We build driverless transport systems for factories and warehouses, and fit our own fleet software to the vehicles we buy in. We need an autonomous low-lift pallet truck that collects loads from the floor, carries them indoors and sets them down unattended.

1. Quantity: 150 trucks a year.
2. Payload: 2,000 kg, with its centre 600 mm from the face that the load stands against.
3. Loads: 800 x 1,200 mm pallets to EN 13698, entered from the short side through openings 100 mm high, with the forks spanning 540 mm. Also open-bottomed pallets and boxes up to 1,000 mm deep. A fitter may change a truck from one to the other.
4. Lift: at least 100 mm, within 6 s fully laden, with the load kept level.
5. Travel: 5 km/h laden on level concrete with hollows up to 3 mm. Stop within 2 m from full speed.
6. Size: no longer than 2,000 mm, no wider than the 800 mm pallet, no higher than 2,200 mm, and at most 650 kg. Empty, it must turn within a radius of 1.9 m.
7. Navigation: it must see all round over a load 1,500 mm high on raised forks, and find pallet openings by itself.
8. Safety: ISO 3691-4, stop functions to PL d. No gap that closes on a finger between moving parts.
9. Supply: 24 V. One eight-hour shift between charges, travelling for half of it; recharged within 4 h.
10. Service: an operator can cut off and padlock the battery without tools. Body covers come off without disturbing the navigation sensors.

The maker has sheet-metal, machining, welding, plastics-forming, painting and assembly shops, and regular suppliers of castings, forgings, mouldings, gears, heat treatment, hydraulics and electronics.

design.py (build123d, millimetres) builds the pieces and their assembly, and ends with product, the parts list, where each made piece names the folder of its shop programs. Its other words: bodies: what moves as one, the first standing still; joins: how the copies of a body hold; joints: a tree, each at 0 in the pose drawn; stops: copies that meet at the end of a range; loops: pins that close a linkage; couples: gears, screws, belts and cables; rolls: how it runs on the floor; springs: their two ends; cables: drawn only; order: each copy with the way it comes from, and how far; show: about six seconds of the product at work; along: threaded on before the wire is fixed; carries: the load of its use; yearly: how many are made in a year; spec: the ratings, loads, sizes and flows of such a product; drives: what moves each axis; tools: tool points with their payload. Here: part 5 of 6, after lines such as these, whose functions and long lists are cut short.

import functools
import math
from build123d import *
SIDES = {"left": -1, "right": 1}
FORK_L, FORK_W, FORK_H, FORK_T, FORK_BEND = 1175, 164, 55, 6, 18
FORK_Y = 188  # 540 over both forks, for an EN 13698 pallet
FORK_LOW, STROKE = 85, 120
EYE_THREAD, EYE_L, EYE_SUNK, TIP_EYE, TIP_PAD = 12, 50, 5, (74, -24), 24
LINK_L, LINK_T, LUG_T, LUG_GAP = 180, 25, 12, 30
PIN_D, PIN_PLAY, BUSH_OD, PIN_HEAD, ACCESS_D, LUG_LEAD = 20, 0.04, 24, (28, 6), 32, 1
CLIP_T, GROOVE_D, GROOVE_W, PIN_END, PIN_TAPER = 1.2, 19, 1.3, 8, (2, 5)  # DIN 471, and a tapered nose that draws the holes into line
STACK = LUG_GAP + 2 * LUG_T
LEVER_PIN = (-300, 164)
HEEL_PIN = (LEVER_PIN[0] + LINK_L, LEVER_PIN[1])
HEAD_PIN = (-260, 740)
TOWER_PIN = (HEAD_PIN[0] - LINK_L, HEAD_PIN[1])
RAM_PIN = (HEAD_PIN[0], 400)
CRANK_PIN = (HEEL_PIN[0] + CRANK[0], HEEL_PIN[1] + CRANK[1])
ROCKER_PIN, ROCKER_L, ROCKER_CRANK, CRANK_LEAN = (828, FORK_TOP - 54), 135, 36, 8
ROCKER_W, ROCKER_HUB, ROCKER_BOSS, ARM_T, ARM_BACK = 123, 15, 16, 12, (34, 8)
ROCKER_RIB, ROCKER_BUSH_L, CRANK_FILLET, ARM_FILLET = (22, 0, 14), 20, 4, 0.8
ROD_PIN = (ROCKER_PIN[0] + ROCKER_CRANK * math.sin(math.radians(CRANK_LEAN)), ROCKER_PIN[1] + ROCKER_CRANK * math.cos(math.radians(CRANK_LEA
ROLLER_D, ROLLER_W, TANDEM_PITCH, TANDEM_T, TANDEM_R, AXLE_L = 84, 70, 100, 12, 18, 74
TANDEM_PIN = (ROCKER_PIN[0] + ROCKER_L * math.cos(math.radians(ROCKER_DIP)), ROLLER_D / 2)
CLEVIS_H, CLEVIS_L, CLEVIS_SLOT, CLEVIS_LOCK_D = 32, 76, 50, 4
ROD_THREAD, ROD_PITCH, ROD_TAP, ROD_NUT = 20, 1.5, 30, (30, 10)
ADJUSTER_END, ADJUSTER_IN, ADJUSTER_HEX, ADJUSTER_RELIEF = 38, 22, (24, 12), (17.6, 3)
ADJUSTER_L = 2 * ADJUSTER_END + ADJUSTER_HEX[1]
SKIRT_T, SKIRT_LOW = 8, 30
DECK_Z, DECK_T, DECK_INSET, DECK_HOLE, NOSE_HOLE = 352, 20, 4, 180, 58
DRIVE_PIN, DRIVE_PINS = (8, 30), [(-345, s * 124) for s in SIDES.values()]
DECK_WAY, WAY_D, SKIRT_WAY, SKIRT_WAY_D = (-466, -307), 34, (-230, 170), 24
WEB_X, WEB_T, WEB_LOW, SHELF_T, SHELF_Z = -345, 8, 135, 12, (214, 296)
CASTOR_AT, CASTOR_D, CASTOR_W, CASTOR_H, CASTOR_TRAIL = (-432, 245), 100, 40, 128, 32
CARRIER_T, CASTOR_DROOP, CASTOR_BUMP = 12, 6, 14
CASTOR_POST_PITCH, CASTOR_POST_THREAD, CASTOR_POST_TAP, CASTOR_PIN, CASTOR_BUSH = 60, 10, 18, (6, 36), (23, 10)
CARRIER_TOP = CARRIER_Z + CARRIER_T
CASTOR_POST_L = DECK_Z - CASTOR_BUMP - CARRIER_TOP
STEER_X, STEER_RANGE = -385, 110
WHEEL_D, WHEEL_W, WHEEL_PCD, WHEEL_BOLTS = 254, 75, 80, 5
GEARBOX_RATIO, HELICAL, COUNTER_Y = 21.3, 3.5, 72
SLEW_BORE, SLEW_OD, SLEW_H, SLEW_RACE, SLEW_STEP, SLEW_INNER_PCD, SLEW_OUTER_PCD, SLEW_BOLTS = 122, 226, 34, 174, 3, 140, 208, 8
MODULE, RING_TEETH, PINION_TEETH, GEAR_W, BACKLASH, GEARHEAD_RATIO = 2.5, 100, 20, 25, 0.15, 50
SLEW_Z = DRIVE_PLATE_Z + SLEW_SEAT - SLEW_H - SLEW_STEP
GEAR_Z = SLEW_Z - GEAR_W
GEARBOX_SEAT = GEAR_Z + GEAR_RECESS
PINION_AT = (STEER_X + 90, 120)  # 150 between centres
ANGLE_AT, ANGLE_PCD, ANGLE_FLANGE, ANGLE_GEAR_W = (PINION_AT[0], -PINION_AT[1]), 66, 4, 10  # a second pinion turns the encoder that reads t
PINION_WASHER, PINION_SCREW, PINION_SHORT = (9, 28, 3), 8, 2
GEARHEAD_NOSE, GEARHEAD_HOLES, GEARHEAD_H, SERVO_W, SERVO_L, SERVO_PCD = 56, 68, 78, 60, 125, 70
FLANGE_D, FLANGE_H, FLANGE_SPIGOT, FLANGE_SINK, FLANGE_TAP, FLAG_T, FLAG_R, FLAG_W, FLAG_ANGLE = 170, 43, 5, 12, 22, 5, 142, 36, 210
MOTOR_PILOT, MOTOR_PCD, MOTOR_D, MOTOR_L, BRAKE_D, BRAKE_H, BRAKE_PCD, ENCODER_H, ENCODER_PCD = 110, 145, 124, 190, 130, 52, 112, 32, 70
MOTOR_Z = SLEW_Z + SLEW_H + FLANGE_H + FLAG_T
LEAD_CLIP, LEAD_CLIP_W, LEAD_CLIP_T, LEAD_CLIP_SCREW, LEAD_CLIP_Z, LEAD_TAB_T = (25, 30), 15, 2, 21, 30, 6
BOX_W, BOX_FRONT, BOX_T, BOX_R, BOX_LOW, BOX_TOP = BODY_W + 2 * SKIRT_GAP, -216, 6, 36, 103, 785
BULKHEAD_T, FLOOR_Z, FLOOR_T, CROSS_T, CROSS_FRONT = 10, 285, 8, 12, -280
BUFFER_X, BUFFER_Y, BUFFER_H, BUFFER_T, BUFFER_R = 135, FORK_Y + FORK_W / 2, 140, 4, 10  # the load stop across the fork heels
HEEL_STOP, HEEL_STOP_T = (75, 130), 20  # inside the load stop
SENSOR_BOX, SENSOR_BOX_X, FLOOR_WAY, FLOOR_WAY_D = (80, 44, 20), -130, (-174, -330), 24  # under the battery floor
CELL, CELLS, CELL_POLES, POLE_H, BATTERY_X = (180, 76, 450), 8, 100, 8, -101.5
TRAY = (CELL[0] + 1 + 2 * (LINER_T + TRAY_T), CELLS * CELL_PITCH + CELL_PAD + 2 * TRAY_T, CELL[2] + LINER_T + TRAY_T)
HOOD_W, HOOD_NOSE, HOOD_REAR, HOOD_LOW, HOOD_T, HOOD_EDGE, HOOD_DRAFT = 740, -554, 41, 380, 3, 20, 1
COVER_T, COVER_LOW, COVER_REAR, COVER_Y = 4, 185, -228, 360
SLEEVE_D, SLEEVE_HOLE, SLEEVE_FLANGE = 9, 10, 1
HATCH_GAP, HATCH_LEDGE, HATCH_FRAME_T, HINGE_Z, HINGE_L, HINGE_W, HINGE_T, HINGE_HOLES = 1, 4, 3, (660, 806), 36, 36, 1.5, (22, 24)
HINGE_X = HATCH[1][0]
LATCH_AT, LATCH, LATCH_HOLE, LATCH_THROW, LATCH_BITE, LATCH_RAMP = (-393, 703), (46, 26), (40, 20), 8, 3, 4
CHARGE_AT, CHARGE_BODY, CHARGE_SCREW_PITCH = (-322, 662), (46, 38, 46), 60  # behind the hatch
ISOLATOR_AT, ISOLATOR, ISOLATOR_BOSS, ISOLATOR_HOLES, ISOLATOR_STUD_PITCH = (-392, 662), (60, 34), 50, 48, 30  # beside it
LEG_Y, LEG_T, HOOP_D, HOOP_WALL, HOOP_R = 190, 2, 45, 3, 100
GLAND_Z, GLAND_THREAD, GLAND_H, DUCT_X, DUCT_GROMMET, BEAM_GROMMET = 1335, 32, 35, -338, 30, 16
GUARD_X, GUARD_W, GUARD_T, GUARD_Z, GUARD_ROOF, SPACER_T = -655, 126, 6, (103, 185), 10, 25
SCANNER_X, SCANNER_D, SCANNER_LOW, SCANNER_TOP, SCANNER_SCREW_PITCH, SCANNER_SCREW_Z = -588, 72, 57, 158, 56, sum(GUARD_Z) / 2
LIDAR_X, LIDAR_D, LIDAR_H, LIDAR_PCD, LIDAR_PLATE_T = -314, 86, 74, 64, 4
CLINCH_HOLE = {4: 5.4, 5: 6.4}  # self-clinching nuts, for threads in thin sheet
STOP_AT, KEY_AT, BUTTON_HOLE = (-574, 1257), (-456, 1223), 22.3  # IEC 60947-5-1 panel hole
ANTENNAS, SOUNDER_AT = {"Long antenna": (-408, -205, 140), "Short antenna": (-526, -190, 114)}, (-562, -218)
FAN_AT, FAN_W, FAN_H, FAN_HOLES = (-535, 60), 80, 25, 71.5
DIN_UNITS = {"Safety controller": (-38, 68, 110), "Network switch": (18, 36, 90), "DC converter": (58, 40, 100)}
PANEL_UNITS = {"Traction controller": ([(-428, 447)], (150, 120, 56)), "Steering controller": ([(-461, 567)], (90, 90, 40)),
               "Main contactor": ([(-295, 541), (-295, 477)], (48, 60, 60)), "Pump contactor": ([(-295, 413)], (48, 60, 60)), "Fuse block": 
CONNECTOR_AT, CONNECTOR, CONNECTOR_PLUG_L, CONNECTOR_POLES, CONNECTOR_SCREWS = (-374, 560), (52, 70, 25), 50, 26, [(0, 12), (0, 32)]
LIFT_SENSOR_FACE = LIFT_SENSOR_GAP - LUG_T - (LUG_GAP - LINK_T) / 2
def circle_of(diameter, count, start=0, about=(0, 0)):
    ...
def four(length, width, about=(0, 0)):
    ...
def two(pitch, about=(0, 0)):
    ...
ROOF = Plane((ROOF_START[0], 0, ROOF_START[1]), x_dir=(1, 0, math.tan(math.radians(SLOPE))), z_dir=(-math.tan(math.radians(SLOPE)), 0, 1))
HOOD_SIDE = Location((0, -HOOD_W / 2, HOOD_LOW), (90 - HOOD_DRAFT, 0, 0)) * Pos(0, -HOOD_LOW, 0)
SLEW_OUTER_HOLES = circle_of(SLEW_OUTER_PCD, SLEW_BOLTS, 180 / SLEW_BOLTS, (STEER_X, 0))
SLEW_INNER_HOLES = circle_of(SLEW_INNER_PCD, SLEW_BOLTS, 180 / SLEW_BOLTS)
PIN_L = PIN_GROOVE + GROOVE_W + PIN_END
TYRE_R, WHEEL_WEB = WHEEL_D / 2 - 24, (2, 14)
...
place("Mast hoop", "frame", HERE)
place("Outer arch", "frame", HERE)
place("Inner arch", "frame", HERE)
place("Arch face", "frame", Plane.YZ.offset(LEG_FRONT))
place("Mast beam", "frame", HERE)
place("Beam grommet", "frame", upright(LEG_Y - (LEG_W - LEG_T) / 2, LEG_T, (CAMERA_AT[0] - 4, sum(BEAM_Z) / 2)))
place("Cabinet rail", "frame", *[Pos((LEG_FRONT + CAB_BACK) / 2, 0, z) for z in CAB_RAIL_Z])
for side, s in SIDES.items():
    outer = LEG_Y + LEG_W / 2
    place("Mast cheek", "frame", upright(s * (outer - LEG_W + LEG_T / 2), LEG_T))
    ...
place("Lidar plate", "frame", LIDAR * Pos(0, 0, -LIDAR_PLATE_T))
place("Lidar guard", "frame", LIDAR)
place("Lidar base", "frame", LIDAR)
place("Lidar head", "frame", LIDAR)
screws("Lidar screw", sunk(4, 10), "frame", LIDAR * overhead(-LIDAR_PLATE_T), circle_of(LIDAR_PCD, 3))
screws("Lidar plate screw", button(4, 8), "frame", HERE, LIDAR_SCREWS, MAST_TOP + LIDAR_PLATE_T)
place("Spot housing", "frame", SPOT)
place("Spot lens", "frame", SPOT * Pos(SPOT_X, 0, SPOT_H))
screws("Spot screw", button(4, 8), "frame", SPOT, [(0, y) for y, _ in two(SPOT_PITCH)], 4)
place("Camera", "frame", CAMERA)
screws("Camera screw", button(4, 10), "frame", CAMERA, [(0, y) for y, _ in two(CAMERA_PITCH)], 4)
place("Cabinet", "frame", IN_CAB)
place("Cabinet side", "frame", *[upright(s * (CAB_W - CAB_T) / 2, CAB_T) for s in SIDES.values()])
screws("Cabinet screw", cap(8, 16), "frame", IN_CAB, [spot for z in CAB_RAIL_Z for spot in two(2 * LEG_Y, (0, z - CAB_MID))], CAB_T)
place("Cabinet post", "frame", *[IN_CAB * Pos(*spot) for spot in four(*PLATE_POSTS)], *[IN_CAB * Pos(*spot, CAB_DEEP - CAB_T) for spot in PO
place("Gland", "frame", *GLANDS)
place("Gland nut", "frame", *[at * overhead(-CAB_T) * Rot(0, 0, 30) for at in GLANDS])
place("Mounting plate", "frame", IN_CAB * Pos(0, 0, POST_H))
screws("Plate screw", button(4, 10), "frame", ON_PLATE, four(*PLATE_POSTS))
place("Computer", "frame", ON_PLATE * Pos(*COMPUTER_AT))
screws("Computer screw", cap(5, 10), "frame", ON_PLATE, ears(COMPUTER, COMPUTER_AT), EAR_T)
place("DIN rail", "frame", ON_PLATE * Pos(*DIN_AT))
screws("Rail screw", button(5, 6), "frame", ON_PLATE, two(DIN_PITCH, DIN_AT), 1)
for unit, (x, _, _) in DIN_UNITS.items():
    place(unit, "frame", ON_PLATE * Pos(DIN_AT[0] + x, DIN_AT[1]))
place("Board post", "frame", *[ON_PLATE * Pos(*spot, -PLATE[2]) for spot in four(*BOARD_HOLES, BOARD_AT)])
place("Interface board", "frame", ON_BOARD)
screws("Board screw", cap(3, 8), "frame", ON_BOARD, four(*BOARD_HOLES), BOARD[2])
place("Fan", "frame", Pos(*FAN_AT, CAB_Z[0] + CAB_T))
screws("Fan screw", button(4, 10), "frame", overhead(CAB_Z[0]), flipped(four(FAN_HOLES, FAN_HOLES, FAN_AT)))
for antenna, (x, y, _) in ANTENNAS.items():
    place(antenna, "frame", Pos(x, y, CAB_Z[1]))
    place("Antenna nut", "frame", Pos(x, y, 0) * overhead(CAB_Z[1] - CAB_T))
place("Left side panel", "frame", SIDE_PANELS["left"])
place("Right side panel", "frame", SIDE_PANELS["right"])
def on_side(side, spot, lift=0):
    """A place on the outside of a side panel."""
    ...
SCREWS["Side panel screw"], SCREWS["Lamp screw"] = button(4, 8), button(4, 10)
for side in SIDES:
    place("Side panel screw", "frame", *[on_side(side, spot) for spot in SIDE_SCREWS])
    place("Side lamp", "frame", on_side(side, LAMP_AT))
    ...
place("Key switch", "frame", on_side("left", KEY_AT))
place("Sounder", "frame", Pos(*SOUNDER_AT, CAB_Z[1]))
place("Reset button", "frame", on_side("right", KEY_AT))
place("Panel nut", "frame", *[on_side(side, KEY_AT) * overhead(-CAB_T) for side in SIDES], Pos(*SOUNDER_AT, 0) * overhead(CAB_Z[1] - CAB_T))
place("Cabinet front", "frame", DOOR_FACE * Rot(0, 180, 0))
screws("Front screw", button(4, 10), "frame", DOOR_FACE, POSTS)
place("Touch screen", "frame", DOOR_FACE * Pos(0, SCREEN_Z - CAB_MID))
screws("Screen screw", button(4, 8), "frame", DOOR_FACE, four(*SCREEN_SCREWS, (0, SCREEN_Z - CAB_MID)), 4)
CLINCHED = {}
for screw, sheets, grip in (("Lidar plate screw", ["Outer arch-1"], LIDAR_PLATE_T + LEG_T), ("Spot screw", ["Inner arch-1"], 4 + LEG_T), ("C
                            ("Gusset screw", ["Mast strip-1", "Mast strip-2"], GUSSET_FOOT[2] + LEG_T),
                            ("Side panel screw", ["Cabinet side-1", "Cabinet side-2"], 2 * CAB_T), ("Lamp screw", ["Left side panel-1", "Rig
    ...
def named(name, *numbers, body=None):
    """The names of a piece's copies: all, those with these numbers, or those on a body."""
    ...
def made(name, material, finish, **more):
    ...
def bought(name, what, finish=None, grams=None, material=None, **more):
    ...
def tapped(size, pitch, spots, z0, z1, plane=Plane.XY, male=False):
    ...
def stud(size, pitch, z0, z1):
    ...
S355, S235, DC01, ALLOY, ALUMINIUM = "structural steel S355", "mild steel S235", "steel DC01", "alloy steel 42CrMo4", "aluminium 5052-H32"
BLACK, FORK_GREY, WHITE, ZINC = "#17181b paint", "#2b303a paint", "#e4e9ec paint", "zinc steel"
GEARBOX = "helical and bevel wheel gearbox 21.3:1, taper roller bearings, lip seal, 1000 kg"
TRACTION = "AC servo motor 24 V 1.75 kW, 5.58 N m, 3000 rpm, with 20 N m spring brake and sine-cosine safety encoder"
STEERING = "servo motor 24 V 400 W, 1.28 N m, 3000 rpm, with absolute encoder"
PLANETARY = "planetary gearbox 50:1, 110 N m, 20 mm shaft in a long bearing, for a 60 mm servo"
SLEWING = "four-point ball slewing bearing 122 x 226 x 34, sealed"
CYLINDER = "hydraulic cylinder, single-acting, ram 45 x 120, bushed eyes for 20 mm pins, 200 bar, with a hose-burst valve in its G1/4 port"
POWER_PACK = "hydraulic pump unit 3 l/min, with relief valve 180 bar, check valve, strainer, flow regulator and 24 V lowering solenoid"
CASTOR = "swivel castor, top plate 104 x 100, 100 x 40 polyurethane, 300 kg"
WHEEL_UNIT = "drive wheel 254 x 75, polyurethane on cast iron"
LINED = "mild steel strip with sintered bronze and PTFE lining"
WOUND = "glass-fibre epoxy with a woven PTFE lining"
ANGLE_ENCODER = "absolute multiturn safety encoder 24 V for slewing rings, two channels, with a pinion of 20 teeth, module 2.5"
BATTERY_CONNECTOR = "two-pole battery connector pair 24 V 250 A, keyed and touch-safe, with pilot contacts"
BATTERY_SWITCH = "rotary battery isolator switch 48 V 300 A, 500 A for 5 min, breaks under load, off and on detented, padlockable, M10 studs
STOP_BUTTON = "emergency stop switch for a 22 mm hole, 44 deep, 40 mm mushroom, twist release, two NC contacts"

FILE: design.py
KINDS = [
    *[made(name, S355, BLACK) for name in ("Deck", "Skirt", "Rear beam", "Frame web", "Castor shelf", "Lever lug", "Ram lug", "Link lug", "Left cheek", "Right cheek", "Tower roof", "Scanner roof", "Lever", "Upper link",
                                           "Battery housing", "Bulkhead", "Battery floor", "Battery guide", "Cross member", "Head lug", "Heel lug", "Heel cheek", "Heel stop", "Pin keeper", "Lead tab", "Span tab", "Rod ear")],
    *[made(name, S235, BLACK) for name in ("Scanner guard", "Load stop", "Load stop top", "Gap guard")],
    *[made(name, S355, FORK_GREY) for name in ("Fork", "Fork stiffener", "Pivot block")],
    made("Fork tip", "cast steel", FORK_GREY),
    made("Rocker", ALLOY, BLACK),
    *[made(name, ALLOY, "blackened steel") for name in ("Frame pin", "Clevis pin", "Rocker shaft", "Roller axle", "Ring gear")],
    made("Steering pinion", "case-hardening steel 16MnCr5", "steel"),
    made("Push rod", S355, BLACK, threads=tapped(ROD_THREAD, ROD_PITCH, [(0, 0)], 0, ROD_TAP)),
    made("Rod adjuster", "steel C45", ZINC, threads=stud(ROD_THREAD, ROD_PITCH, 0, ADJUSTER_END - ADJUSTER_RELIEF[1]) + stud(ROD_THREAD, ROD_PITCH, ADJUSTER_L, ADJUSTER_L - ADJUSTER_END + ADJUSTER_RELIEF[1])),
    made("Castor post", "steel C45", "blackened steel"),
    made("Castor spring", "spring steel", "black paint"),
    made("Clevis", "steel C45", ZINC, threads=tapped(ROD_THREAD, ROD_PITCH, [(0, 0)], CLEVIS_L, CLEVIS_SLOT, Plane.YZ)),
    made("Motor flange", "steel C45", "blackened steel"),
    made("Drive plate", S355, "blackened steel"),
    *[made(name, S355, ZINC) for name in ("Tandem plate", "Steering flag", "Castor carrier")],
    *[made(name, S235, ZINC) for name in ("Foot spacer", "Battery clamp", "Castor shim", "Socket guard")],
    *[made(name, DC01, "#3c4650 paint") for name in ("Battery tray", "Tray side")],
    made("Tray liner", "PP", "white plastic"),
    *[made(name, "foam", "dark grey foam") for name in ("Cell pad", "Cell bar strip")],
    made("Cell bar", "phenolic laminate", "#6b3f1f plastic"),
    made("Cell link", "copper", "copper"),
    *[made(name, ALUMINIUM, "aluminium") for name in ("Power panel", "Mounting plate", "Hatch frame")],
    made("Hatch", ALUMINIUM, WHITE),
    *[made(name, "ABS", "#e4e9ec plastic") for name in ("Left hood", "Right hood", "Hood tongue", "Left lower cover", "Right lower cover")],
    *[made(name, S235, WHITE) for name in ("Mast hoop", "Leg tube", "Mast rail", "Mast beam", "Cabinet rail", "Cabinet lug", "Cabinet gusset", "Gusset foot", "Foot shell", "Foot sole", "Foot top", "Lidar plate")],
    *[made(name, DC01, WHITE) for name in ("Battery cover", "Mast cheek", "Mast strip", "Mast cover", "Gland cover", "Outer arch", "Inner arch", "Arch face", "Lidar guard", "Cabinet", "Cabinet side", "Cabinet front", "Left side panel", "Right side panel")],
    made("Interface board", "FR4", "green"),
    *[bought(name, f"{standard} M{size}x{length}") for name, (standard, size, length) in SCREWS.items()],
    bought("Stop pin", "slotted spring pin ISO 8752 12 x 40, heavy duty", "oiled spring steel", 22, "spring steel"),
    bought("Drive plate pin", "slotted spring pin ISO 8752 8 x 30, heavy duty", "oiled spring steel", 7, "spring steel"),
    bought("Monitor stud", "STUD M5x15"),
    bought("Monitor nut", "ISO4032 M5"),
    *[bought(f"Clinch nut M{size}", f"CLINCH M{size}") for size in CLINCH_HOLE],
    *[bought(name, f"flanged spacer sleeve 6.4 x {SLEEVE_D} x {length}, flange 16", ZINC, 2, "steel") for name, length in (("Cover sleeve", COVER_T), ("Hood sleeve", HOOD_T))],

    *[bought(name, f"cable grommet, groove {hole} x {wall}, bore {hole - 6}", "black rubber", grams, "rubber EPDM") for name, hole, wall, grams in (
        ("Duct grommet", DUCT_GROMMET, LEG_T, 3), ("Beam grommet", BEAM_GROMMET, LEG_T, 1), ("Deck grommet", WAY_D, DECK_T, 9), ("Skirt grommet", SKIRT_WAY_D, SKIRT_T, 4),
        ("Shelf grommet", WAY_D, SHELF_T, 6), ("Floor grommet", FLOOR_WAY_D, FLOOR_T, 4))],
    *[bought(name, f"clip-on edge trim with a gripping steel core for {wall} mm plate, cut from the roll", "black rubber", grams, "rubber EPDM") for name, wall, grams in (("Window trim", LUG_T, 12), ("Notch trim", BULKHEAD_T, 6), ("Span trim", CROSS_T, 5))],
    bought("Cover bumper", "self-adhesive rubber bumper 20 x 8.5", "black rubber", 2, "rubber NR"),
    *[bought(name, f"snap-in blanking plug for a {ACCESS_D} mm hole, wall {wall}", "#17181b plastic", 2, "PA6") for name, wall in (("Skirt plug", SKIRT_T), ("Housing plug", BOX_T))],
    bought("Rod nut", "ISO4035 M20x1.5"),
    bought("Clevis nut", "thin lock nut DIN 439 M20 x 1.5, left-hand", ZINC, 36, "steel", threads=tapped(ROD_THREAD, ROD_PITCH, [(0, 0)], 0, ROD_NUT[1])),
    bought("Pinion washer", "large washer ISO 7094 M8, 9 x 28 x 3", ZINC, 13, "steel"),
    bought("Thrust washer", "thrust washer 20 x 32 x 2, from a set of 1 to 3 thick", "dark grey plastic", 3, WOUND),
    bought("Lead clip", "rubber-lined P-clip 25 mm, band 15, for M6", ZINC, 16, "steel"),
    bought("Antenna nut", "ISO4035 M6"),
    bought("Cabinet post", "STANDOFF M4x16"),
    bought("Board post", "STANDOFF M3x10"),
    bought("Bearing inner ring", "BEARING 6204"),
    bought("Bearing outer ring", "BEARING 6204"),
    bought("Roller shim", "shim ring DIN 988 20 x 28 x 1.5", "steel", 3.6, "steel"),
    bought("Pin shim", "shim ring DIN 988 20 x 28 x 2, from a set of 0.5 to 2", "steel", 4.8, "steel"),
    bought("Tandem sleeve", "hardened and ground inner ring IR 12 x 16 x 13", "steel", 9, "bearing steel"),
    bought("Circlip", "shaft circlip DIN 471 20 x 1.2, groove 19 x 1.3", "blackened spring steel", 1.3, "spring steel"),
    bought("Clevis cross pin", "slotted spring pin ISO 8752 4 x 30, heavy duty, 11.24 kN", "oiled spring steel", 1.8, "spring steel"),
    bought("Shaft cross pin", "slotted spring pin ISO 8752 6 x 30, heavy duty, 26.04 kN", "oiled spring steel", 4, "spring steel"),
    bought("Post cross pin", "slotted spring pin ISO 8752 6 x 36, heavy duty, 26.04 kN", "oiled spring steel", 5, "spring steel"),
    bought("Link bush", "filament-wound bush 20 x 24 x 25, for 140 MPa oscillating, unlubricated", "dark grey plastic", 7, WOUND),  # it bears 70 MPa
    bought("Tandem bush", "wrapped composite bush 16 x 18 x 12", "tin-plated steel", 5, LINED),
    bought("Rocker bush", "filament-wound bush 20 x 24 x 20, for 140 MPa oscillating, unlubricated", "dark grey plastic", 5, WOUND),  # it bears 49 MPa
    bought("Castor bush", "wrapped composite bush 20 x 23 x 10", "tin-plated steel", 8, LINED),
    bought("Motor key", "parallel key DIN 6885 A 6 x 6 x 32", "steel", 9, "steel"),
    bought("Pinion key", "parallel key DIN 6885 A 6 x 6 x 28", "steel", 8, "steel"),
    bought("Servo key", "parallel key DIN 6885 A 5 x 5 x 20", "steel", 4, "steel"),
    bought("Load roller", "load roller 84 x 70, polyurethane tread on a steel core, bearing seats 47", "#7a3b1c plastic", 950, "steel"),
    bought("Castor plate", CASTOR, ZINC, 520, "steel"),
    bought("Castor fork", CASTOR, ZINC, 650, "steel"),
    bought("Castor wheel", CASTOR, "#7a3b1c plastic", 1100, "polyurethane"),
    bought("Wheel centre", WHEEL_UNIT, "dark grey paint", 6000, "cast iron"),
    bought("Drive tyre", WHEEL_UNIT, "#2a2522 plastic", 1600, "polyurethane"),
    bought("Gearbox housing", GEARBOX, "dark grey paint", 17000, "cast iron", threads=tapped(8, 1.25, SLEW_INNER_HOLES, GEARBOX_SEAT, GEARBOX_SEAT - GEARBOX_TAP)),
    bought("Gearbox input", GEARBOX, "steel", 850, "steel"),
    bought("Gearbox countershaft", GEARBOX, "steel", 1250, "steel"),
    bought("Gearbox output", GEARBOX, "steel", 3300, "steel", threads=tapped(12, 1.75, circle_of(WHEEL_PCD, WHEEL_BOLTS, 90, (0, AXLE_Z)), WHEEL_WEB[0], -12, Plane.XZ)),
    bought("Slewing inner ring", SLEWING, "steel", 3200, "bearing steel"),
    bought("Slewing outer ring", SLEWING, "steel", 4100, "bearing steel", threads=tapped(8, 1.25, [(x - STEER_X, y) for x, y in SLEW_OUTER_HOLES], SLEW_H + SLEW_STEP, SLEW_STEP)),
    bought("Traction stator", TRACTION, "black paint", 9500, "aluminium"),
    bought("Traction rotor", TRACTION, "steel", 4600, "steel"),
    bought("Traction brake", TRACTION, ZINC, 3400, "steel", threads=tapped(6, 1, [(LEAD_CLIP_SCREW, LEAD_CLIP_Z)], -BRAKE_D / 2 - 1, 11 - BRAKE_D / 2, Plane.YZ)),
    bought("Traction encoder", TRACTION, "black plastic", 250, "aluminium"),
    bought("Gearhead case", PLANETARY, "aluminium", 1500, "steel", threads=tapped(5, 0.8, circle_of(SERVO_PCD, 4, 45), GEARHEAD_H, GEARHEAD_H - 12)),
    bought("Gearhead output", PLANETARY, "steel", 650, "steel", threads=tapped(PINION_SCREW, 1.25, [(0, 0)], PINION_END, PINION_END + 19)),
    bought("Gearhead input", PLANETARY, "steel", 140, "steel", threads=tapped(5, 0.8, [(0, HUB_SCREW_Z)], -15, -SERVO_KEY[0] / 2, Plane.YZ)),
    bought("Steering stator", STEERING, "black paint", 1200, "aluminium"),
    bought("Steering rotor", STEERING, "steel", 450, "steel"),
    bought("Angle encoder", ANGLE_ENCODER, "aluminium", 380, "aluminium"),
    bought("Angle pinion", ANGLE_ENCODER, "steel", 200, "steel"),
    bought("Ram barrel", CYLINDER, "black paint", 1900, "steel"),
    bought("Ram", CYLINDER, "chrome", 2900, "steel, hard chromed"),
    bought("Pump block", POWER_PACK, "aluminium", 3200, "aluminium", threads=[thread for face in PACK_FACES for thread in tapped(6, 1, PACK_HOLES, 0, -16, face)]),
    bought("Pump motor", "DC pump motor 24 V 1.2 kW, square flange", "black paint", 6500, "steel"),
    bought("Oil tank", "oil tank 1.4 l with square flange, seal, filler and breather, filled", "#d9d2b4 plastic", 1700, "HDPE"),
    bought("Cell", "lithium iron phosphate cell 3.2 V 300 Ah, 180 x 76 x 450", "#2f62a8 plastic", 10000, "aluminium", threads=tapped(8, 1.25, two(CELL_POLES), CELL[2] + POLE_H, CELL[2] - 8)),
    bought("Cable lug", "tubular cable lug 35 mm2, M8", "tin-plated steel", 22, "copper"),
    bought("Sense terminal", "insulated crimp ring terminal M8, 0.5-1.5 mm2", "tin-plated steel", 0.8, "copper"),
    bought("Battery monitor", "battery management and protection unit 8S 24 V 300 A, 500 A for 30 s, with nine cell taps, balancing, thermistors and CAN", "black plastic", 600, "aluminium"),
    bought("Traction controller", "AC traction controller 24 V 300 A, with valve and contactor outputs, encoder input and CAN", "black plastic", 1900, "aluminium"),
    bought("Steering controller", "steering controller 24 V 60 A, with limit inputs and CAN", "black plastic", 600, "aluminium"),
    bought("Main contactor", "DC contactor 24 V 250 A, with mirror contact to IEC 60947-4-1 and coil suppressor", "#c9b98d plastic", 650, "PBT"),
    bought("Pump contactor", "DC contactor 24 V 100 A", "#c9b98d plastic", 450, "PBT"),
    bought("Fuse block", "fuse block 24 V with fuses of 200 A, 125 A, 80 A, 40 A and 10 A", "dark grey plastic", 250, "PBT"),
    bought("Battery socket", BATTERY_CONNECTOR, "red plastic", 160, "PC"),
    bought("Battery plug", BATTERY_CONNECTOR, "red plastic", 160, "PC"),
    bought("Charging socket", "panel charging socket 24 V 160 A, keyed and touch-safe, with pilot contacts", "red plastic", 180, "PC"),
    bought("Isolator body", BATTERY_SWITCH, "yellow plastic", 260, "PBT", threads=tapped(4, 0.7, four(ISOLATOR_HOLES, ISOLATOR_HOLES), 0, -10)),
    bought("Isolator knob", BATTERY_SWITCH, "#c8141e plastic", 25, "PA6"),
    bought("Safety module", "safe input and output module 24 V 4 W, PL e, with two encoder inputs, three two-pole outputs of 2 A and safe bus", "yellow plastic", 480, "PBT"),
    bought("Photo eye", "photoelectric sensor M12x1, 24 V, background suppression, range set from 20 to 300 mm, with lock nut", "chrome", 30, "brass", threads=stud(EYE_THREAD, 1, 0, -EYE_SUNK)),
    bought("Pallet camera", "3D time-of-flight camera 24 V 6 W, 70 x 50 degrees, that finds pallet pockets, with supply and CAN sockets", "dark grey paint", 240, "aluminium"),
    bought("Sensor box", "passive sensor distribution box 24 V, six keyed sockets", "black plastic", 110, "PBT"),
    bought("Lift sensor", "flush inductive proximity switch M12x1, 24 V, 4 mm range, with lock nut", "chrome", 35, "brass", threads=stud(12, 1, 0, LIFT_SENSOR_FACE)),
    bought("Limit sensor", "flat inductive proximity switch 24 V, 5 mm range, normally closed", "orange plastic", 15, "PBT"),
    bought("Scanner", "safety laser scanner 24 V 6 W, 270 degrees, two outputs", "#111114 plastic", 800, "aluminium", threads=tapped(6, 1, two(SCANNER_SCREW_PITCH, (0, SCANNER_SCREW_Z)), 0, 12, Plane.YZ.offset(GUARD_X + GUARD_T - SCANNER_X))),
    bought("Lidar base", "3D lidar 24 V 8 W, Ethernet", "aluminium", 380, "aluminium", threads=tapped(4, 0.7, circle_of(LIDAR_PCD, 3), 0, 9)),
    bought("Lidar head", "3D lidar 24 V 8 W, Ethernet", "#14241c plastic", 350, "PC"),
    bought("Spot housing", "blue LED warning lamp 24 V 6 W", WHITE, 220, "aluminium"),
    bought("Spot lens", "blue LED warning lamp 24 V 6 W", "#1467d2 plastic", 60, "PC"),
    bought("Camera", "3D camera 24 V 4 W, Ethernet", "#56626e paint", 260, "aluminium"),
    bought("Computer", "fanless industrial computer 24 V 35 W, with CAN and Ethernet", "dark grey paint", 1900, "aluminium"),
    bought("DIN rail", "DIN rail EN 60715 35 x 7.5, 160 long", ZINC, 55, "steel"),
    bought("Safety controller", "two-channel safety controller 24 V 5 W, PL e, with speed monitoring and safe bus, DIN rail clip", "yellow plastic", 450, "PC"),
    bought("Network switch", "Ethernet switch with wireless client 24 V 6 W, DIN rail clip", "#3d5a80 plastic", 380, "aluminium"),
    bought("DC converter", "isolated DC converter 18-36 V to 24 V 240 W, DIN rail clip", "aluminium", 760, "aluminium"),
    bought("Fan", "axial fan 80 x 80 x 25, 24 V 2 W", "black plastic", 80, "PBT", threads=tapped(4, 0.7, four(FAN_HOLES, FAN_HOLES), 0, FAN_H)),
    bought("Touch screen", "7 inch touch screen 24 V 6 W", "black plastic", 650, "PC"),
    bought("Gland", "cable gland M32 x 1.5 with multiple seal, nylon", "light grey plastic", 32, "PA6", threads=stud(GLAND_THREAD, 1.5, 0, -9)),
    bought("Gland nut", "gland lock nut M32 x 1.5, nylon", "light grey plastic", 6, "PA6", threads=tapped(GLAND_THREAD, 1.5, [(0, 0)], 0, 7)),
    bought("Panel nut", "panel nut M22 x 1.5", "grey plastic", 3, "PA6", threads=tapped(22, 1.5, [(0, 0)], 0, 5)),
    bought("Stop body", STOP_BUTTON, "yellow plastic", 36, "PA6", threads=stud(22, 1.5, 0, -13)),
    bought("Stop head", STOP_BUTTON, "#c8141e plastic", 14, "PA6"),
    bought("Key switch", "key switch for a 22 mm hole, 40 deep, two maintained positions, two poles, 24 V 16 A", "chrome", 70, "zinc", threads=stud(22, 1.5, 0, -13)),
    bought("Reset button", "push button for a 22 mm hole, 40 deep, momentary, one NO contact, lit 24 V", "#1f57b8 plastic", 35, "PA6", threads=stud(22, 1.5, 0, -13)),
    bought("Sounder", "panel sounder 22 mm, 24 V 0.5 W", "black plastic", 25, "PA6", threads=stud(22, 1.5, 0, -13)),
    bought("Side lamp", "LED turn lamp 24 V 2 W, smoked lens", "#23282f plastic", 45, "PC"),
    *[bought(name, f"rod antenna 2.4 and 5 GHz, {length} long, on a bulkhead socket", "black plastic", 20, "ABS", threads=stud(6, 1, 0, -10)) for name, (_, _, length) in ANTENNAS.items()],
    bought("Hood leaf", "butt hinge 36 x 36 x 1.5, steel, 2 screws a leaf", WHITE, 9, "steel"),
    bought("Hatch leaf", "butt hinge 36 x 36 x 1.5, steel, 2 screws a leaf", WHITE, 7, "steel"),
    bought("Latch body", "flush slide latch 46 x 26, snap-in, spring return", "#2c2f36 plastic", 8, "ABS"),
    bought("Latch bolt", "flush slide latch 46 x 26, snap-in, spring return", "#2c2f36 plastic", 4, "ABS"),
]

BODIES = {"frame": []}
for piece, spots in PLACES.items():
    for number, (carrier, _) in enumerate(spots, 1):
        BODIES.setdefault(carrier, []).append(f"{piece}-{number}")


def joined(how, first, second):
    """Joins copies in turn; a shorter list is shared out evenly."""
    first, second = (named(copies) if isinstance(copies, str) else copies for copies in (first, second))
    count = max(len(first), len(second))
    return [[first[k * len(first) // count], second[k * len(second) // count], how] for k in range(count)]


JOINS = [
    # MAG fillet welds
    *[join for pair in (("Frame web", "Skirt"), ("Castor shelf", "Skirt"), ("Castor shelf", "Frame web"), ("Deck", "Skirt"), ("Deck", "Frame web"), ("Lever lug", "Frame web"), ("Lever lug", "Deck"),
                        ("Rear beam", "Deck"), ("Rear beam", "Skirt"), ("Ram lug", "Deck"), ("Left cheek", "Deck"), ("Right cheek", "Deck"), ("Link lug", "Tower roof"), ("Tower roof", "Left cheek"), ("Tower roof", "Right cheek"),
                        ("Scanner guard", "Skirt"), ("Scanner roof", "Scanner guard"), ("Lead tab", "Left cheek"), ("Span tab", "Left cheek"), ("Rod ear", "Push rod"),
                        ("Bulkhead", "Battery housing"), ("Battery floor", "Battery housing"), ("Battery floor", "Bulkhead"), ("Cross member", "Bulkhead"), ("Head lug", "Bulkhead"), ("Head lug", "Cross member"),
                        ("Fork tip", "Fork"), ("Pivot block", "Fork"), ("Fork", "Battery housing"), ("Heel lug", "Fork"), ("Heel lug", "Battery floor"), ("Heel lug", "Battery housing"),
                        ("Fork stiffener", "Fork"), ("Fork stiffener", "Pivot block"), ("Heel cheek", "Fork"), ("Heel cheek", "Battery housing"), ("Heel cheek", "Battery floor"), ("Cross member", "Battery housing"),
                        ("Heel stop", "Fork"), ("Heel stop", "Battery housing"), ("Battery guide", "Bulkhead"), ("Gap guard", "Battery housing"), ("Load stop top", "Load stop"))
      for join in joined("weld", *pair)],
    *joined("weld", "Pin keeper", ["Ram lug-2", "Head lug-3", "Lever lug-2", "Heel lug-1", "Left cheek-1", "Head lug-1", "Lever lug-4", "Heel lug-4", "Right cheek-1", "Head lug-6"]),
    # TIG welds, dressed flush where they show
    *[join for pair in (("Foot shell", "Foot sole"), ("Foot top", "Foot shell"), ("Leg tube", "Foot top"), ("Mast hoop", "Leg tube"), ("Mast cheek", "Leg tube"), ("Mast cheek", "Mast hoop"), ("Mast strip", "Mast cheek"), ("Mast strip", "Foot top"), ("Mast rail", "Mast strip"),
                        ("Inner arch", "Mast hoop"), ("Outer arch", "Mast hoop"), ("Arch face", "Inner arch"), ("Arch face", "Outer arch"), ("Mast beam", "Mast cheek"), ("Cabinet rail", named("Mast strip", 1)),
                        ("Cabinet rail", named("Mast strip", 2)), ("Gland cover", named("Cabinet rail", 1)), ("Gland cover", named("Cabinet rail", 2)), ("Cabinet lug", "Gland cover"), ("Cabinet gusset", "Gusset foot"),
                        ("Lidar guard", "Lidar plate"), ("Tray side", "Battery tray"), ("Cabinet side", "Cabinet"))
      for join in joined("weld", *pair)],
    *joined("press", "Drive plate pin", "Deck"), *joined("press", "Drive plate pin", "Drive plate"),
    *joined("press", "Stop pin", "Deck"), *joined("press", "Rocker bush", "Pivot block"), *joined("press", "Rocker bush", "Fork"), *joined("press", "Tandem bush", "Rocker"),
    *joined("press", "Castor bush", "Castor shelf"), *joined("press", "Post cross pin", "Castor post"),
    *[join for side in SIDES for piece, body in (("Lever", "lever"), ("Upper link", "link"), ("Rocker", "rocker")) for how, part in (("press", "Link bush"), ("glue", "Thrust washer"))
      for join in joined(how, named(part, body=f"{side} {body}"), named(piece, body=f"{side} {body}"))],
    *joined("press", "Clevis cross pin", ["Clevis-1", "Rod ear-2", "Clevis-2", "Rod ear-4"]), *joined("press", "Shaft cross pin", "Rocker"), *joined("press", "Bearing outer ring", "Load roller"),
    *joined("press", "Cabinet post", "Cabinet"), *joined("press", "Board post", "Mounting plate"), *joined("press", "Monitor stud", "Battery tray"),  # self-clinching
    *[[f"{nut}-{number}", sheet, "press"] for sheet, nuts in CLINCHED.items() for nut, number in nuts],
    *joined("press", "Gearbox input", "Traction rotor"),  # a keyed sliding fit: the gearbox's own bearings hold its input
    *joined("snap", "Skirt plug", "Skirt"), *joined("snap", "Housing plug", "Battery housing"),
    *joined("snap", "Circlip", "Frame pin"), *joined("snap", "Latch body", "Hatch"), *joined("glue", "Hatch frame", "Left hood"),
    *joined("glue", "Hood tongue", ["Left hood-1", "Right hood-1"]), *joined("glue", "Cover bumper", "Skirt"),
    *joined("glue", "Cell pad", "Cell"), *joined("glue", "Cell bar strip", "Cell bar"), *joined("clamp", "Span trim", "Cross member"),
    *[join for unit in DIN_UNITS for join in joined("snap", unit, "DIN rail")],
]


def hinge(name, on, moves, at, axis, **more):
    return {"name": name, "type": "hinge", "on": on, "moves": moves, "at": at, "axis": axis, **more}


def across(at, y=0):
    """A point on a pin that lies across the truck."""
    return (at[0], y, at[1])


def spot_of(location):
    return tuple(round(value, 3) for value in location.position)


def way_of(location, way=UP):
    return tuple(round(value, 5) for value in (location * Pos(way)).position - location.position)


LEFT, RIGHT = (0, -1, 0), (0, 1, 0)
HATCH_OUT, STOP_TRAVEL, TANDEM_SWING = way_of(HOOD_SIDE), 5, 33
JOINTS = [
    hinge("steering", "frame", "steering head", (STEER_X, 0, SLEW_Z), UP, range=[-STEER_RANGE, STEER_RANGE]),  # the controller's range, inside the limit sensors and the stop pins
    hinge("traction", "steering head", "drive wheel", (STEER_X, 0, AXLE_Z), RIGHT),
    hinge("countershaft", "steering head", "countershaft", (STEER_X, COUNTER_Y, HELICAL_Z[0]), UP),
    hinge("traction rotor", "steering head", "traction rotor", (STEER_X, 0, MOTOR_Z), UP),
    hinge("pinion", "frame", "pinion", (*PINION_AT, GEAR_Z), UP),
    hinge("angle pinion", "frame", "angle pinion", (*ANGLE_AT, GEAR_Z), UP),
    hinge("steering rotor", "frame", "steering rotor", spot_of(SERVO), UP),
    hinge("ram foot", "frame", "barrel", across(RAM_PIN), LEFT),
    {"name": "lift", "type": "slide", "on": "barrel", "moves": "ram", "at": across(HEAD_PIN), "axis": UP, "range": [-STROKE / 2, STROKE / 2]},
    hinge("ram head", "ram", "forks", across(HEAD_PIN), LEFT),
    hinge("hatch", "frame", "hatch", spot_of(HOOD_SIDE * Pos(HINGE_X, HINGE_Z[0], KNUCKLE_Z)), way_of(HOOD_SIDE, RIGHT), range=[0, 170], after={"latch": LATCH_THROW}, holds_by="hand"),
    {"name": "latch", "type": "slide", "on": "hatch", "moves": "latch", "at": spot_of(HOOD_SIDE * Pos(*LATCH_AT)), "axis": BACK, "range": [0, LATCH_THROW]},
    hinge("isolator", "frame", "isolator knob", spot_of(ON_ISOLATOR), LEFT, range=[0, 90], holds_by=["Isolator knob-1", "Isolator body-1"]),
]
LOOPS, SPRINGS = [], []
STOPS_MET = [{"joint": "lift", "at": end, "between": ["Ram-1", "Ram barrel-1"]} for end in (-STROKE / 2, STROKE / 2)]
WHEELS = [["traction", "Drive tyre-1"]]

for number, (side, s) in enumerate(SIDES.items(), 1):
    y, castor = s * FORK_Y, (CASTOR_AT[0], s * CASTOR_AT[1])
    JOINTS += [
        hinge(f"{side} lever", "frame", f"{side} lever", across(LEVER_PIN, y), LEFT),
        hinge(f"{side} link", "frame", f"{side} link", across(TOWER_PIN, y), LEFT),
        hinge(f"{side} rod", f"{side} lever", f"{side} rod", across(CRANK_PIN, y), LEFT),
        hinge(f"{side} rocker", "forks", f"{side} rocker", across(ROCKER_PIN, y), LEFT),
        hinge(f"{side} tandem", f"{side} rocker", f"{side} tandem", across(TANDEM_PIN, y), LEFT, range=[-TANDEM_SWING, TANDEM_SWING], holds_by="load"),  # a free bogie that the floor keeps level; the range is what the lift uses
        *[hinge(f"{side} {end} roller", f"{side} tandem", f"{side} {end} roller", across(at, y), RIGHT) for end, at in zip(("inner", "outer"), two(TANDEM_PITCH, TANDEM_PIN))],
        {"name": f"{side} castor carrier", "type": "slide", "on": "frame", "moves": f"{side} castor carrier", "at": (*castor, SHELF_Z[0]), "axis": UP, "range": [-CASTOR_DROOP, CASTOR_BUMP],
         "holds_by": "load"},  # the floor moves it; it droops only over a hollow
        hinge(f"{side} castor", f"{side} castor carrier", f"{side} castor", (*castor, CASTOR_H), UP),
        hinge(f"{side} castor wheel", f"{side} castor", f"{side} castor wheel", (castor[0] + CASTOR_TRAIL, castor[1], CASTOR_D / 2), RIGHT),
        {"name": f"{side} stop button", "type": "slide", "on": "frame", "moves": f"{side} stop button", "at": spot_of(on_side(side, STOP_AT)), "axis": (0, -s, 0), "range": [0, STOP_TRAVEL],
         "holds_by": [f"Stop head-{number}", f"Stop body-{number}"]},
    ]
    LOOPS += [{"between": [f"{side} {body}", other], "at": across(at, y), "axis": LEFT} for body, other, at in (("lever", "forks", HEEL_PIN), ("link", "forks", HEAD_PIN), ("rod", f"{side} rocker", ROD_PIN))]
    STOPS_MET += [{"joint": f"{side} castor carrier", "at": end, "between": pair} for end, pair in (
        (-CASTOR_DROOP, [f"Post cross pin-{2 * number}", f"Castor shelf-{2 * number}"]), (CASTOR_BUMP, [f"Castor post-{2 * number}", "Deck-1"]))]
    SPRINGS += [{"copy": copy, "from": [f"{side} castor carrier", (*spot, CARRIER_TOP)], "to": ["frame", (*spot, SHELF_Z[0])]}
                for copy, spot in zip(named("Castor spring", 2 * number - 1, 2 * number), two(CASTOR_POST_PITCH, castor))]
    WHEELS += [[f"{side} castor wheel", f"Castor wheel-{number}"], *[[f"{side} {end} roller", *named("Load roller", body=f"{side} {end} roller")] for end in ("inner", "outer")]]

COUPLES = [
    {"follows": "countershaft", "drive": "traction", "ratio": GEARBOX_RATIO / HELICAL, "between": ["Gearbox countershaft-1", "Gearbox output-1"], "unit": True},
    {"follows": "traction rotor", "drive": "countershaft", "ratio": -HELICAL, "between": ["Gearbox input-1", "Gearbox countershaft-1"], "unit": True},
    {"follows": "pinion", "drive": "steering", "ratio": -RING_TEETH / PINION_TEETH, "between": ["Steering pinion-1", "Ring gear-1"]},
    {"follows": "angle pinion", "drive": "steering", "ratio": -RING_TEETH / PINION_TEETH, "between": ["Angle pinion-1", "Ring gear-1"]},
    {"follows": "steering rotor", "drive": "pinion", "ratio": GEARHEAD_RATIO, "between": ["Gearhead input-1", "Gearhead output-1"], "unit": True},
]


# Order of assembly. Every screw in the running gear, the steering and the mast's feet is set with medium thread locker.

def scaled(way, length):
    return tuple(round(value * length, 3) for value in way)


def put(what, way=None, travel=None, **more):
    """One step: a piece's name for all its copies, or a list of names and copies."""
    names = [copy for name in ([what] if isinstance(what, str) else what) for copy in (named(name) if name in PLACES else [name])]
    return {"put": names, **({"from": way, "travel": travel} if way else {}), **more}


def screwed(name, *numbers, body=None, travel=None, onward=None):
    """Steps that bring screws in along their own axes; onward is their way out from under the roof."""
    ways = {}
    for copy in named(name, *numbers, body=body):
        ways.setdefault(way_of(PLACES[name][int(copy.rsplit("-", 1)[1]) - 1][1]), []).append(copy)
    travel = travel or SCREWS[name][2] + 2
    return [put(copies, path=[scaled(way, travel), onward]) if onward else put(copies, way, travel) for way, copies in ways.items()]


def group(name, *steps):
    return {"group": name, "steps": list(steps)}


def clinched(sheet):
    """A sheet with its clinch nuts pressed in."""
    nuts = CLINCHED[sheet]
    return [put([sheet]), put([f"{nut}-{number}" for nut, number in nuts], way_of(PLACES[nuts[0][0]][nuts[0][1] - 1][1]), 4)]


def keepers(*numbers):
    return [put(named("Pin keeper", number), way_of(PLACES["Pin keeper"][number - 1][1], DOWN), 6) for number in numbers]


def pin_steps(number, travel, *onward):
    way = way_of(PLACES["Frame pin"][number - 1][1])
    return [put(named(piece, number), path=[scaled(way, length), *onward]) for piece, length in (("Frame pin", -travel), ("Pin shim", PIN_L - STACK + 1), ("Circlip", PIN_END + 2))]


def bushed(piece, body):
    """A lever, link or rocker with its bushes pressed in and its thrust washers stuck on."""
    washers = named("Thrust washer", body=body)
    half = len(washers) // 2
    return [put(named(piece, body=body)), put(named("Link bush", body=body), LEFT, LINK_T + 2), put(washers[:half], LEFT, 4), put(washers[half:], RIGHT, 4)]


def linkage_steps(number, side):
    """Lever, rod, rocker and rollers of one fork, built up on the bench."""
    def own(name, body):
        return named(name, body=f"{side} {body}")

    def pair(name, body, travel):
        return [put([copy], way, travel) for copy, way in zip(own(name, body), (LEFT, RIGHT))]

    along, lock = way_of(PLACES["Clevis"][number - 1][1], BACK), way_of(PLACES["Clevis"][number - 1][1])
    heelward = scaled(along, -1)
    rollers = [group(f"{side} {end} roller", put(own("Load roller", f"{end} roller")),
                     *[put([outer, inner], way, 16) for outer, inner, way in zip(own("Bearing outer ring", f"{end} roller"), own("Bearing inner ring", "tandem")[2 * k:], (LEFT, RIGHT))],
                     put([own("Roller axle", "tandem")[k]], LEFT, AXLE_L + 2), *[put([shim], way, 4) for shim, way in zip(own("Roller shim", "tandem")[2 * k:], (LEFT, RIGHT))])
               for k, end in enumerate(("inner", "outer"))]
    return [*rollers,
            group(f"{side} tandem", put(own("Tandem plate", "tandem")[:1]), put([f"@{side} inner roller"], RIGHT, 10), put([f"@{side} outer roller"], RIGHT, 10), put(own("Tandem plate", "tandem")[1:], RIGHT, 10), *screwed("Axle screw", body=f"{side} tandem")),
            group(f"{side} rocker", *bushed("Rocker", f"{side} rocker"), *pair("Tandem bush", "rocker", ARM_T + 2), put([f"@{side} tandem"], DOWN, 120), *pair("Tandem sleeve", "tandem", 16), *pair("Tandem screw", "tandem", 28)),
            group(f"{side} lever", *bushed("Lever", f"{side} lever")),
            group(f"{side} adjuster", put(own("Rod adjuster", "rod")), put(own("Clevis nut", "rod"), heelward, ADJUSTER_END), put(own("Rod nut", "rod"), along, ADJUSTER_END)),
            group(f"{side} linkage", put(own("Push rod", "rod")), *pair("Rod ear", "rod", 10), put([f"@{side} adjuster"], heelward, ADJUSTER_END), put(own("Clevis", "rod"), heelward, ADJUSTER_END),
                  put([f"@{side} lever"], UP, 80), put([f"@{side} rocker"], BACK, 60), put(own("Clevis pin", "rod"), LEFT, 120), put(own("Clevis cross pin", "rod"), lock, 34))]


def castor_steps(number, side, inward):
    """The carrier is jacked up against its springs while the cross pins are driven in, from the middle of the frame."""
    def own(name):
        return named(name, body=f"{side} castor carrier")

    out = [scaled(inward, 140), (0, 0, -340)]
    return [put(named("Castor bush", 4 * number - 3, 4 * number - 2), DOWN, 240), put(named("Castor bush", 4 * number - 1, 4 * number), path=[(0, 0, -30), *out]),
            group(f"{side} carrier", put(own("Castor carrier")), put(own("Castor post"), UP, 10), *screwed("Post screw", body=f"{side} castor carrier"), put(named("Castor spring", 2 * number - 1, 2 * number), UP, CASTOR_POST_L + 2)),
            put([f"@{side} carrier"], DOWN, 330), put(own("Post cross pin"), path=[scaled(inward, 240), (0, 0, -340)]), *[put([shim], DOWN, 120) for shim in reversed(own("Castor shim"))],
            put([f"{part}-{number}" for part in ("Castor plate", "Castor fork", "Castor wheel")], DOWN, 110), *screwed("Castor screw", body=f"{side} castor carrier")]


OUT_OF_TOWER, OVER_THE_TOP = (280, 0, 0), [(-60, 0, 0), (0, 0, 200)]
SIDE_WAYS = list(enumerate(zip(SIDES, (LEFT, RIGHT)), 1))
ORDER = [
    # Drive frame, welded
    put("Skirt"), put("Frame web", BACK, 130), put(named("Castor shelf", 1, 3), UP, 150), put(named("Castor shelf", 2, 4), UP, 70), put("Deck", UP, 30), put("Lever lug", BACK, 120), put("Rear beam", BACK, 20), put(["Ram lug", "Left cheek", "Right cheek"], UP, 30), put("Lead tab", UP, 200), put("Span tab", LEFT, 20),
    group("roof", put("Tower roof"), put("Link lug", DOWN, 20)), put(["@roof"], UP, 140), put("Scanner guard", AHEAD, 40), put("Scanner roof", UP, 20), *keepers(1, 3, 5, 7, 9),
    # Fork frame, welded
    group("head", put("Bulkhead"), put("Cross member", UP, 20), put("Head lug", AHEAD, 80), put("Battery guide", BACK, 20), *keepers(2, 6, 10)),
    *[group(f"{side} fork", put(named("Fork", number)), put(named("Fork tip", number), BACK, 20),
            *[put(named(piece, 2 * number - 1, 2 * number), way, 70) for piece, way in (("Pivot block", DOWN), ("Fork stiffener", DOWN), ("Heel lug", UP), ("Heel cheek", UP))], *keepers(4 * number)) for number, (side, _) in SIDE_WAYS],
    *[step for number, (side, _) in SIDE_WAYS for step in linkage_steps(number, side)],
    group("battery", put("Battery tray"), put("Tray side", UP, TRAY[2] + 10), put("Monitor stud", RIGHT, 18), put("Tray liner", UP, CELL[2] + 10),
          *[put([copy], UP, CELL[2] + 10) for copy in named("Cell") + named("Cell pad")], put(["Cell link", "Cable lug"], UP, 10), put("Sense terminal", UP, 10), *screwed("Pole screw"), put("Battery monitor", LEFT, 16), put("Monitor nut", LEFT, 10)),
    group("cell bar", put("Cell bar"), put("Cell bar strip", DOWN, 10), put("Battery clamp", UP, 10), *screwed("Cell bar screw")),
    group("fork frame", put("Battery housing"), put("Battery floor", AHEAD, 220), put(["@head"], AHEAD, 30), put(["@left fork"], DOWN, 200), put(["@right fork"], DOWN, 200), put("Heel stop", UP, 20), *[put(named("Gap guard", number), way, 10) for number, (_, way) in SIDE_WAYS],
          put(named("Rocker bush", 1, 3), LEFT, ROCKER_BUSH_L + 2), put(named("Rocker bush", 2, 4), RIGHT, ROCKER_BUSH_L + 2), put("Photo eye", path=[(-20, 0, 0), (0, 0, -100)]),
          put("Pallet camera", AHEAD, 220), put("Sensor box", DOWN, 200), *screwed("Sensor screw", travel=220), put("Floor grommet", UP, 14),
          put(["@left linkage"], DOWN, 180), put(["@right linkage"], DOWN, 180),
          *[put(named("Rocker shaft", number), way, FORK_W + 4) for number, (_, way) in SIDE_WAYS], put("Shaft cross pin", way_of(PLACES["Shaft cross pin"][0][1]), 90), *pin_steps(4, 200), *pin_steps(8, 200),
          put(["Notch trim", "Span trim"], AHEAD, 16), put(named("Lead clip", 3), AHEAD, 60), *screwed("Clip screw", 3), put(["@battery"], UP, 500), put(["@cell bar"], UP, 50), *screwed("Clamp screw")),
    # Castors and the drive-and-steer unit
    put("Stop pin", UP, 24), put("Deck grommet", UP, 26), put("Skirt grommet", AHEAD, 14), *[put(named("Window trim", number), way, 18) for number, (_, way) in SIDE_WAYS],
    put(named("Shelf grommet", 1), DOWN, 240), put(named("Shelf grommet", 2), path=[(0, 0, -30), (0, 220, 0), (0, 0, -340)]), *castor_steps(1, "left", RIGHT), *castor_steps(2, "right", LEFT),
    put("Safety module", path=[(0, 20, 0), (-120, 0, 0)]), *screwed("Module screw", travel=70, onward=(-140, 0, 0)),
    put("Drive plate", DOWN, 330), put("Drive plate pin", UP, DRIVE_PIN[1] + 4), put(["Slewing outer ring", "Slewing inner ring"], DOWN, 330), *screwed("Slewing screw"),
    group("gearbox", put(["Gearbox housing", "Gearbox input", "Gearbox countershaft", "Gearbox output"]), put(["Wheel centre", "Drive tyre"], LEFT, 130), *screwed("Wheel bolt"), put("Ring gear", UP, 110)),
    put(["@gearbox"], DOWN, 380), put("Motor flange", UP, FLANGE_H + 7), *screwed("Flange screw", travel=170, onward=OUT_OF_TOWER), put("Steering flag", UP, 10),
    put("Limit sensor", path=[(0, 0, 60), OUT_OF_TOWER]), *screwed("Limit screw", travel=70, onward=OUT_OF_TOWER),
    group("traction motor", put(["Traction stator", "Traction rotor", "Traction brake", "Traction encoder"]), put("Motor key", BACK, 10)),
    put(["@traction motor"], path=[(0, 0, 62), OUT_OF_TOWER]), *screwed("Motor screw", travel=330, onward=OUT_OF_TOWER), put(named("Lead clip", 1, 2), AHEAD, 120), *screwed("Clip screw", 1, 2, travel=120),
    put(["Angle encoder", "Angle pinion"], UP, 90), *screwed("Angle screw", travel=40),
    group("steering motor", put(["Steering stator", "Steering rotor"]), put("Servo key", BACK, 10)),
    group("steering drive", put(["Gearhead case", "Gearhead output", "Gearhead input"]), put("Pinion key", way_of(PINION, BACK), 10), put("Steering pinion", DOWN, 42), put("Pinion washer", DOWN, 4), *screwed("Pinion screw"), *screwed("Pinion set screw")),
    # Ram, steering drive, linkage and power
    put(["Ram barrel", "Ram"], BACK, 60), *pin_steps(1, 70),
    put(["@steering drive"], UP, 110), *screwed("Gearhead screw"), put(["@steering motor"], UP, 32), *screwed("Servo screw"), *screwed("Hub set screw", travel=30),
    *[step for number, (side, _) in SIDE_WAYS for step in (group(f"{side} link", *bushed("Upper link", f"{side} link")), put([f"@{side} link"], BACK, 230), *pin_steps(4 * number + 1, 70))],
    put(["@fork frame"], BACK, 140), *pin_steps(3, 200), *pin_steps(7, 200), *pin_steps(2, 70, *OVER_THE_TOP),
    *[step for number in (6, 10) for step in (pin_steps(number, 200)[0], *pin_steps(number, 60, *OVER_THE_TOP)[1:])],
    group("power pack", put("Pump block"), put("Pump motor", UP, 10), put("Oil tank", DOWN, 10), *screwed("Pump screw")), put(["@power pack"], RIGHT, HOSE_END + 4), *screwed("Pack screw"),
    group("power panel", put("Power panel"), put(list(PANEL_UNITS), LEFT, 10), *screwed("Unit screw"), put(["Battery socket", "Battery plug"], LEFT, 10), *screwed("Connector screw")),
    put(["@power panel"], LEFT, 20), *screwed("Panel screw"), put("Lift sensor", LEFT, 14), put(named("Lead clip", 4), LEFT, 60), *screwed("Clip screw", 4),
    group("charging point", put("Socket guard"), put("Charging socket", LEFT, CHARGE_BODY[2] + 2), *screwed("Socket screw"), put(["Isolator body", "Isolator knob"], RIGHT, 30), *screwed("Isolator screw")),
    put(["@charging point"], LEFT, 70), *screwed("Guard screw"),
    # Mast, welded
    *[group(f"{side} foot", put(named("Foot sole", number)), put(named("Foot shell", number), UP, 10), put(named("Foot top", number), UP, 10)) for number, (side, _) in SIDE_WAYS],
    *[group(f"{side} strip", *clinched(f"Mast strip-{number}")) for number, (side, _) in SIDE_WAYS],
    *[group(f"{side} gusset", put(named("Gusset foot", number)), put(named("Cabinet gusset", number), AHEAD, 10)) for number, (side, _) in SIDE_WAYS],
    *[group(f"{side} duct", put(named("Mast cheek", number)), put([f"@{side} strip"], way, 10), put(named("Mast rail", number), way, 10)) for number, (side, way) in SIDE_WAYS],
    *[group(sheet.lower(), *clinched(f"{sheet}-1")) for sheet in ("Inner arch", "Outer arch", "Mast beam")],
    group("mast", put("Mast hoop"), put("Leg tube", DOWN, 10), put(["@left duct"], AHEAD, 100), put(["@right duct"], AHEAD, 100), put(["@left foot"], DOWN, 10), put(["@right foot"], DOWN, 10), put(["@inner arch"], AHEAD, 100), put(["@outer arch"], AHEAD, 100), put("Arch face", AHEAD, 10),
          put(["@mast beam"], BACK, 100), put("Cabinet rail", AHEAD, 10), put("Gland cover", AHEAD, 22), put("Cabinet lug", AHEAD, 22)),
    put("Foot spacer", AHEAD, 110), put(["@mast"], AHEAD, 400), *screwed("Foot screw"), put("Scanner", DOWN, 110), *screwed("Scanner screw"), put("Duct grommet", AHEAD, 8), put("Beam grommet", RIGHT, 60),
    # Cabinet and sensors
    group("mounting plate", *clinched("Mounting plate-1"), put("Board post", BACK, 12), put(["Computer", "DIN rail", "Interface board"], AHEAD, 10), *screwed("Computer screw"), *screwed("Rail screw"), *screwed("Board screw"),
          put(list(DIN_UNITS), AHEAD, 12)),
    *[group(f"{side} cabinet side", *clinched(f"Cabinet side-{number}")) for number, (side, _) in SIDE_WAYS],
    group("cabinet", put("Cabinet"), *[put([f"@{side} cabinet side"], way, 10) for _, (side, way) in SIDE_WAYS], put("Cabinet post", BACK, 18), put("Gland", AHEAD, 12), put("Gland nut", BACK, 12),
          put([*ANTENNAS, "Sounder"], UP, 36), put(["Antenna nut", "Panel nut-5"], DOWN, 36)),
    put(["@left gusset"], AHEAD, 10), put(["@right gusset"], AHEAD, 10), *screwed("Gusset screw"),
    put(["@cabinet"], AHEAD, 30), *screwed("Cabinet screw"), put(["@mounting plate"], AHEAD, 220), *screwed("Plate screw"), put("Fan", path=[(0, 0, 30), (-140, 0, 0)]), *screwed("Fan screw"),
    *[step for number, (side, way) in SIDE_WAYS for step in (
        group(f"{side} side panel", *clinched(f"{side.title()} side panel-1"), put(named("Side lamp", number), way, 10), *screwed("Lamp screw", 2 * number - 1, 2 * number), put([f"Stop body-{number}", f"Stop head-{number}"], way, 48),
              put(named("Panel nut", number), (0, -way[1], 0), 46), put("Key switch" if side == "left" else "Reset button", way, 44), put(named("Panel nut", number + 2), (0, -way[1], 0), 42)),
        put([f"@{side} side panel"], way, 50))], *screwed("Side panel screw"),
    group("cabinet front", *clinched("Cabinet front-1"), put("Touch screen", AHEAD, 36), *screwed("Screen screw")), put(["@cabinet front"], AHEAD, 40), *screwed("Front screw"),
    group("lidar", put("Lidar plate"), put("Lidar guard", UP, 10), put(["Lidar base", "Lidar head"], UP, LIDAR_H + 2), *screwed("Lidar screw")), put(["@lidar"], UP, 12), *screwed("Lidar plate screw"),
    put(["Spot housing", "Spot lens"], DOWN, 10), put("Camera", DOWN, 10), *screwed("Spot screw"), *screwed("Camera screw"),
    *[put(named("Mast cover", number), way, 10) for number, (_, way) in SIDE_WAYS], *screwed("Mast cover screw"),
    # Covers, last on and first off
    *screwed("Skirt plug", travel=14), *screwed("Housing plug", travel=14), *screwed("Cover bumper", travel=8), put("Battery cover", path=[(0, 0, 30), (250, 0, 0)]), *screwed("Battery cover screw"),
    group("load stop", put("Load stop"), put("Load stop top", UP, 20)), put(["@load stop"], BACK, HEEL_STOP[0] + 10), *screwed("Load stop screw", travel=BUFFER_X + 12),
    *[put(f"{side.title()} lower cover", way, HOOD_W / 2 + 10) for _, (side, way) in SIDE_WAYS], put("Cover sleeve", AHEAD, 6), *screwed("Lower cover screw"),
    group("right hood", put("Right hood"), put(["Hood tongue-2"], DOWN, 10)),
    group("left hood", put("Left hood"), put(["Hood tongue-1"], DOWN, 10), put("Hatch frame", scaled(HATCH_OUT, -1), 10), put("Hatch", HATCH_OUT, 10),
          *[put([f"Hood leaf-{number}", f"Hatch leaf-{number}"], HATCH_OUT, 10) for number in (1, 2)], *screwed("Hood leaf screw"), *screwed("Hatch leaf screw"),
          put(["Latch body", "Latch bolt"], way_of(HOOD_SIDE, (0.819, 0, 0.574)), 40, turn={"at": spot_of(HOOD_SIDE * Pos(LATCH_AT[0] - LATCH[0] / 2, LATCH_AT[1])), "axis": way_of(HOOD_SIDE, LEFT), "angle": 35})),
    *[put([f"@{side} hood"], way, HOOD_W / 2 + 50) for _, (side, way) in SIDE_WAYS], put("Hood sleeve", way_of(Location(ROOF)), 6), *screwed("Hood screw"),
]


# Cables and the hose

def run(d, *points, body="frame"):
    """Points and directions along straight runs, with bends of three and a half diameters, or of a corner's own radius."""
    wire = [(Vector(p[:3]), 0 if k in (0, len(points) - 1) else p[3] if len(p) > 3 else 3.5 * d) for k, p in enumerate(points)]
    stations = []
    for k, (p, r) in enumerate(wire):
        into, out = (p - wire[k - 1][0]).normalized() if k else None, (wire[k + 1][0] - p).normalized() if k + 1 < len(wire) else None
        reach = r * math.tan(math.radians(into.get_angle(out)) / 2) if r else 0
        stations += [[body, scaled(p + way * (sign * reach), 1), scaled(way, 1)] for way, sign in ((into, -1), (out, 1)) if way is not None]
    return stations


def lead(d, *points, finish="black rubber", body="frame", first=(), then=()):
    return {"d": d, "finish": finish, "through": [*first, *run(d, *points, body=body), *then]}


def terminal(unit, kind, number, copy=0):
    """The top of a socket, or the neck of a stud, on a unit of the power panel."""
    places, size = PANEL_UNITS[unit]
    spot = TERMINALS[unit][kind == "socket"][number]
    return spot_of(PANEL_FACE * Pos(*places[copy]) * Pos(*spot, size[2] + (10 if kind == "socket" else 7)))


def fuse(name):
    return terminal("Fuse block", "stud", list(FUSE_STUDS).index(name))


def pole(sign, half):
    """Where a lead enters the battery connector: half 0 is the truck's, 1 the battery's."""
    return spot_of(ON_CONNECTOR * Pos(-sign * CONNECTOR_POLES / 2, half * (CONNECTOR[1] + CONNECTOR_PLUG_L), CONNECTOR[2] / 2))
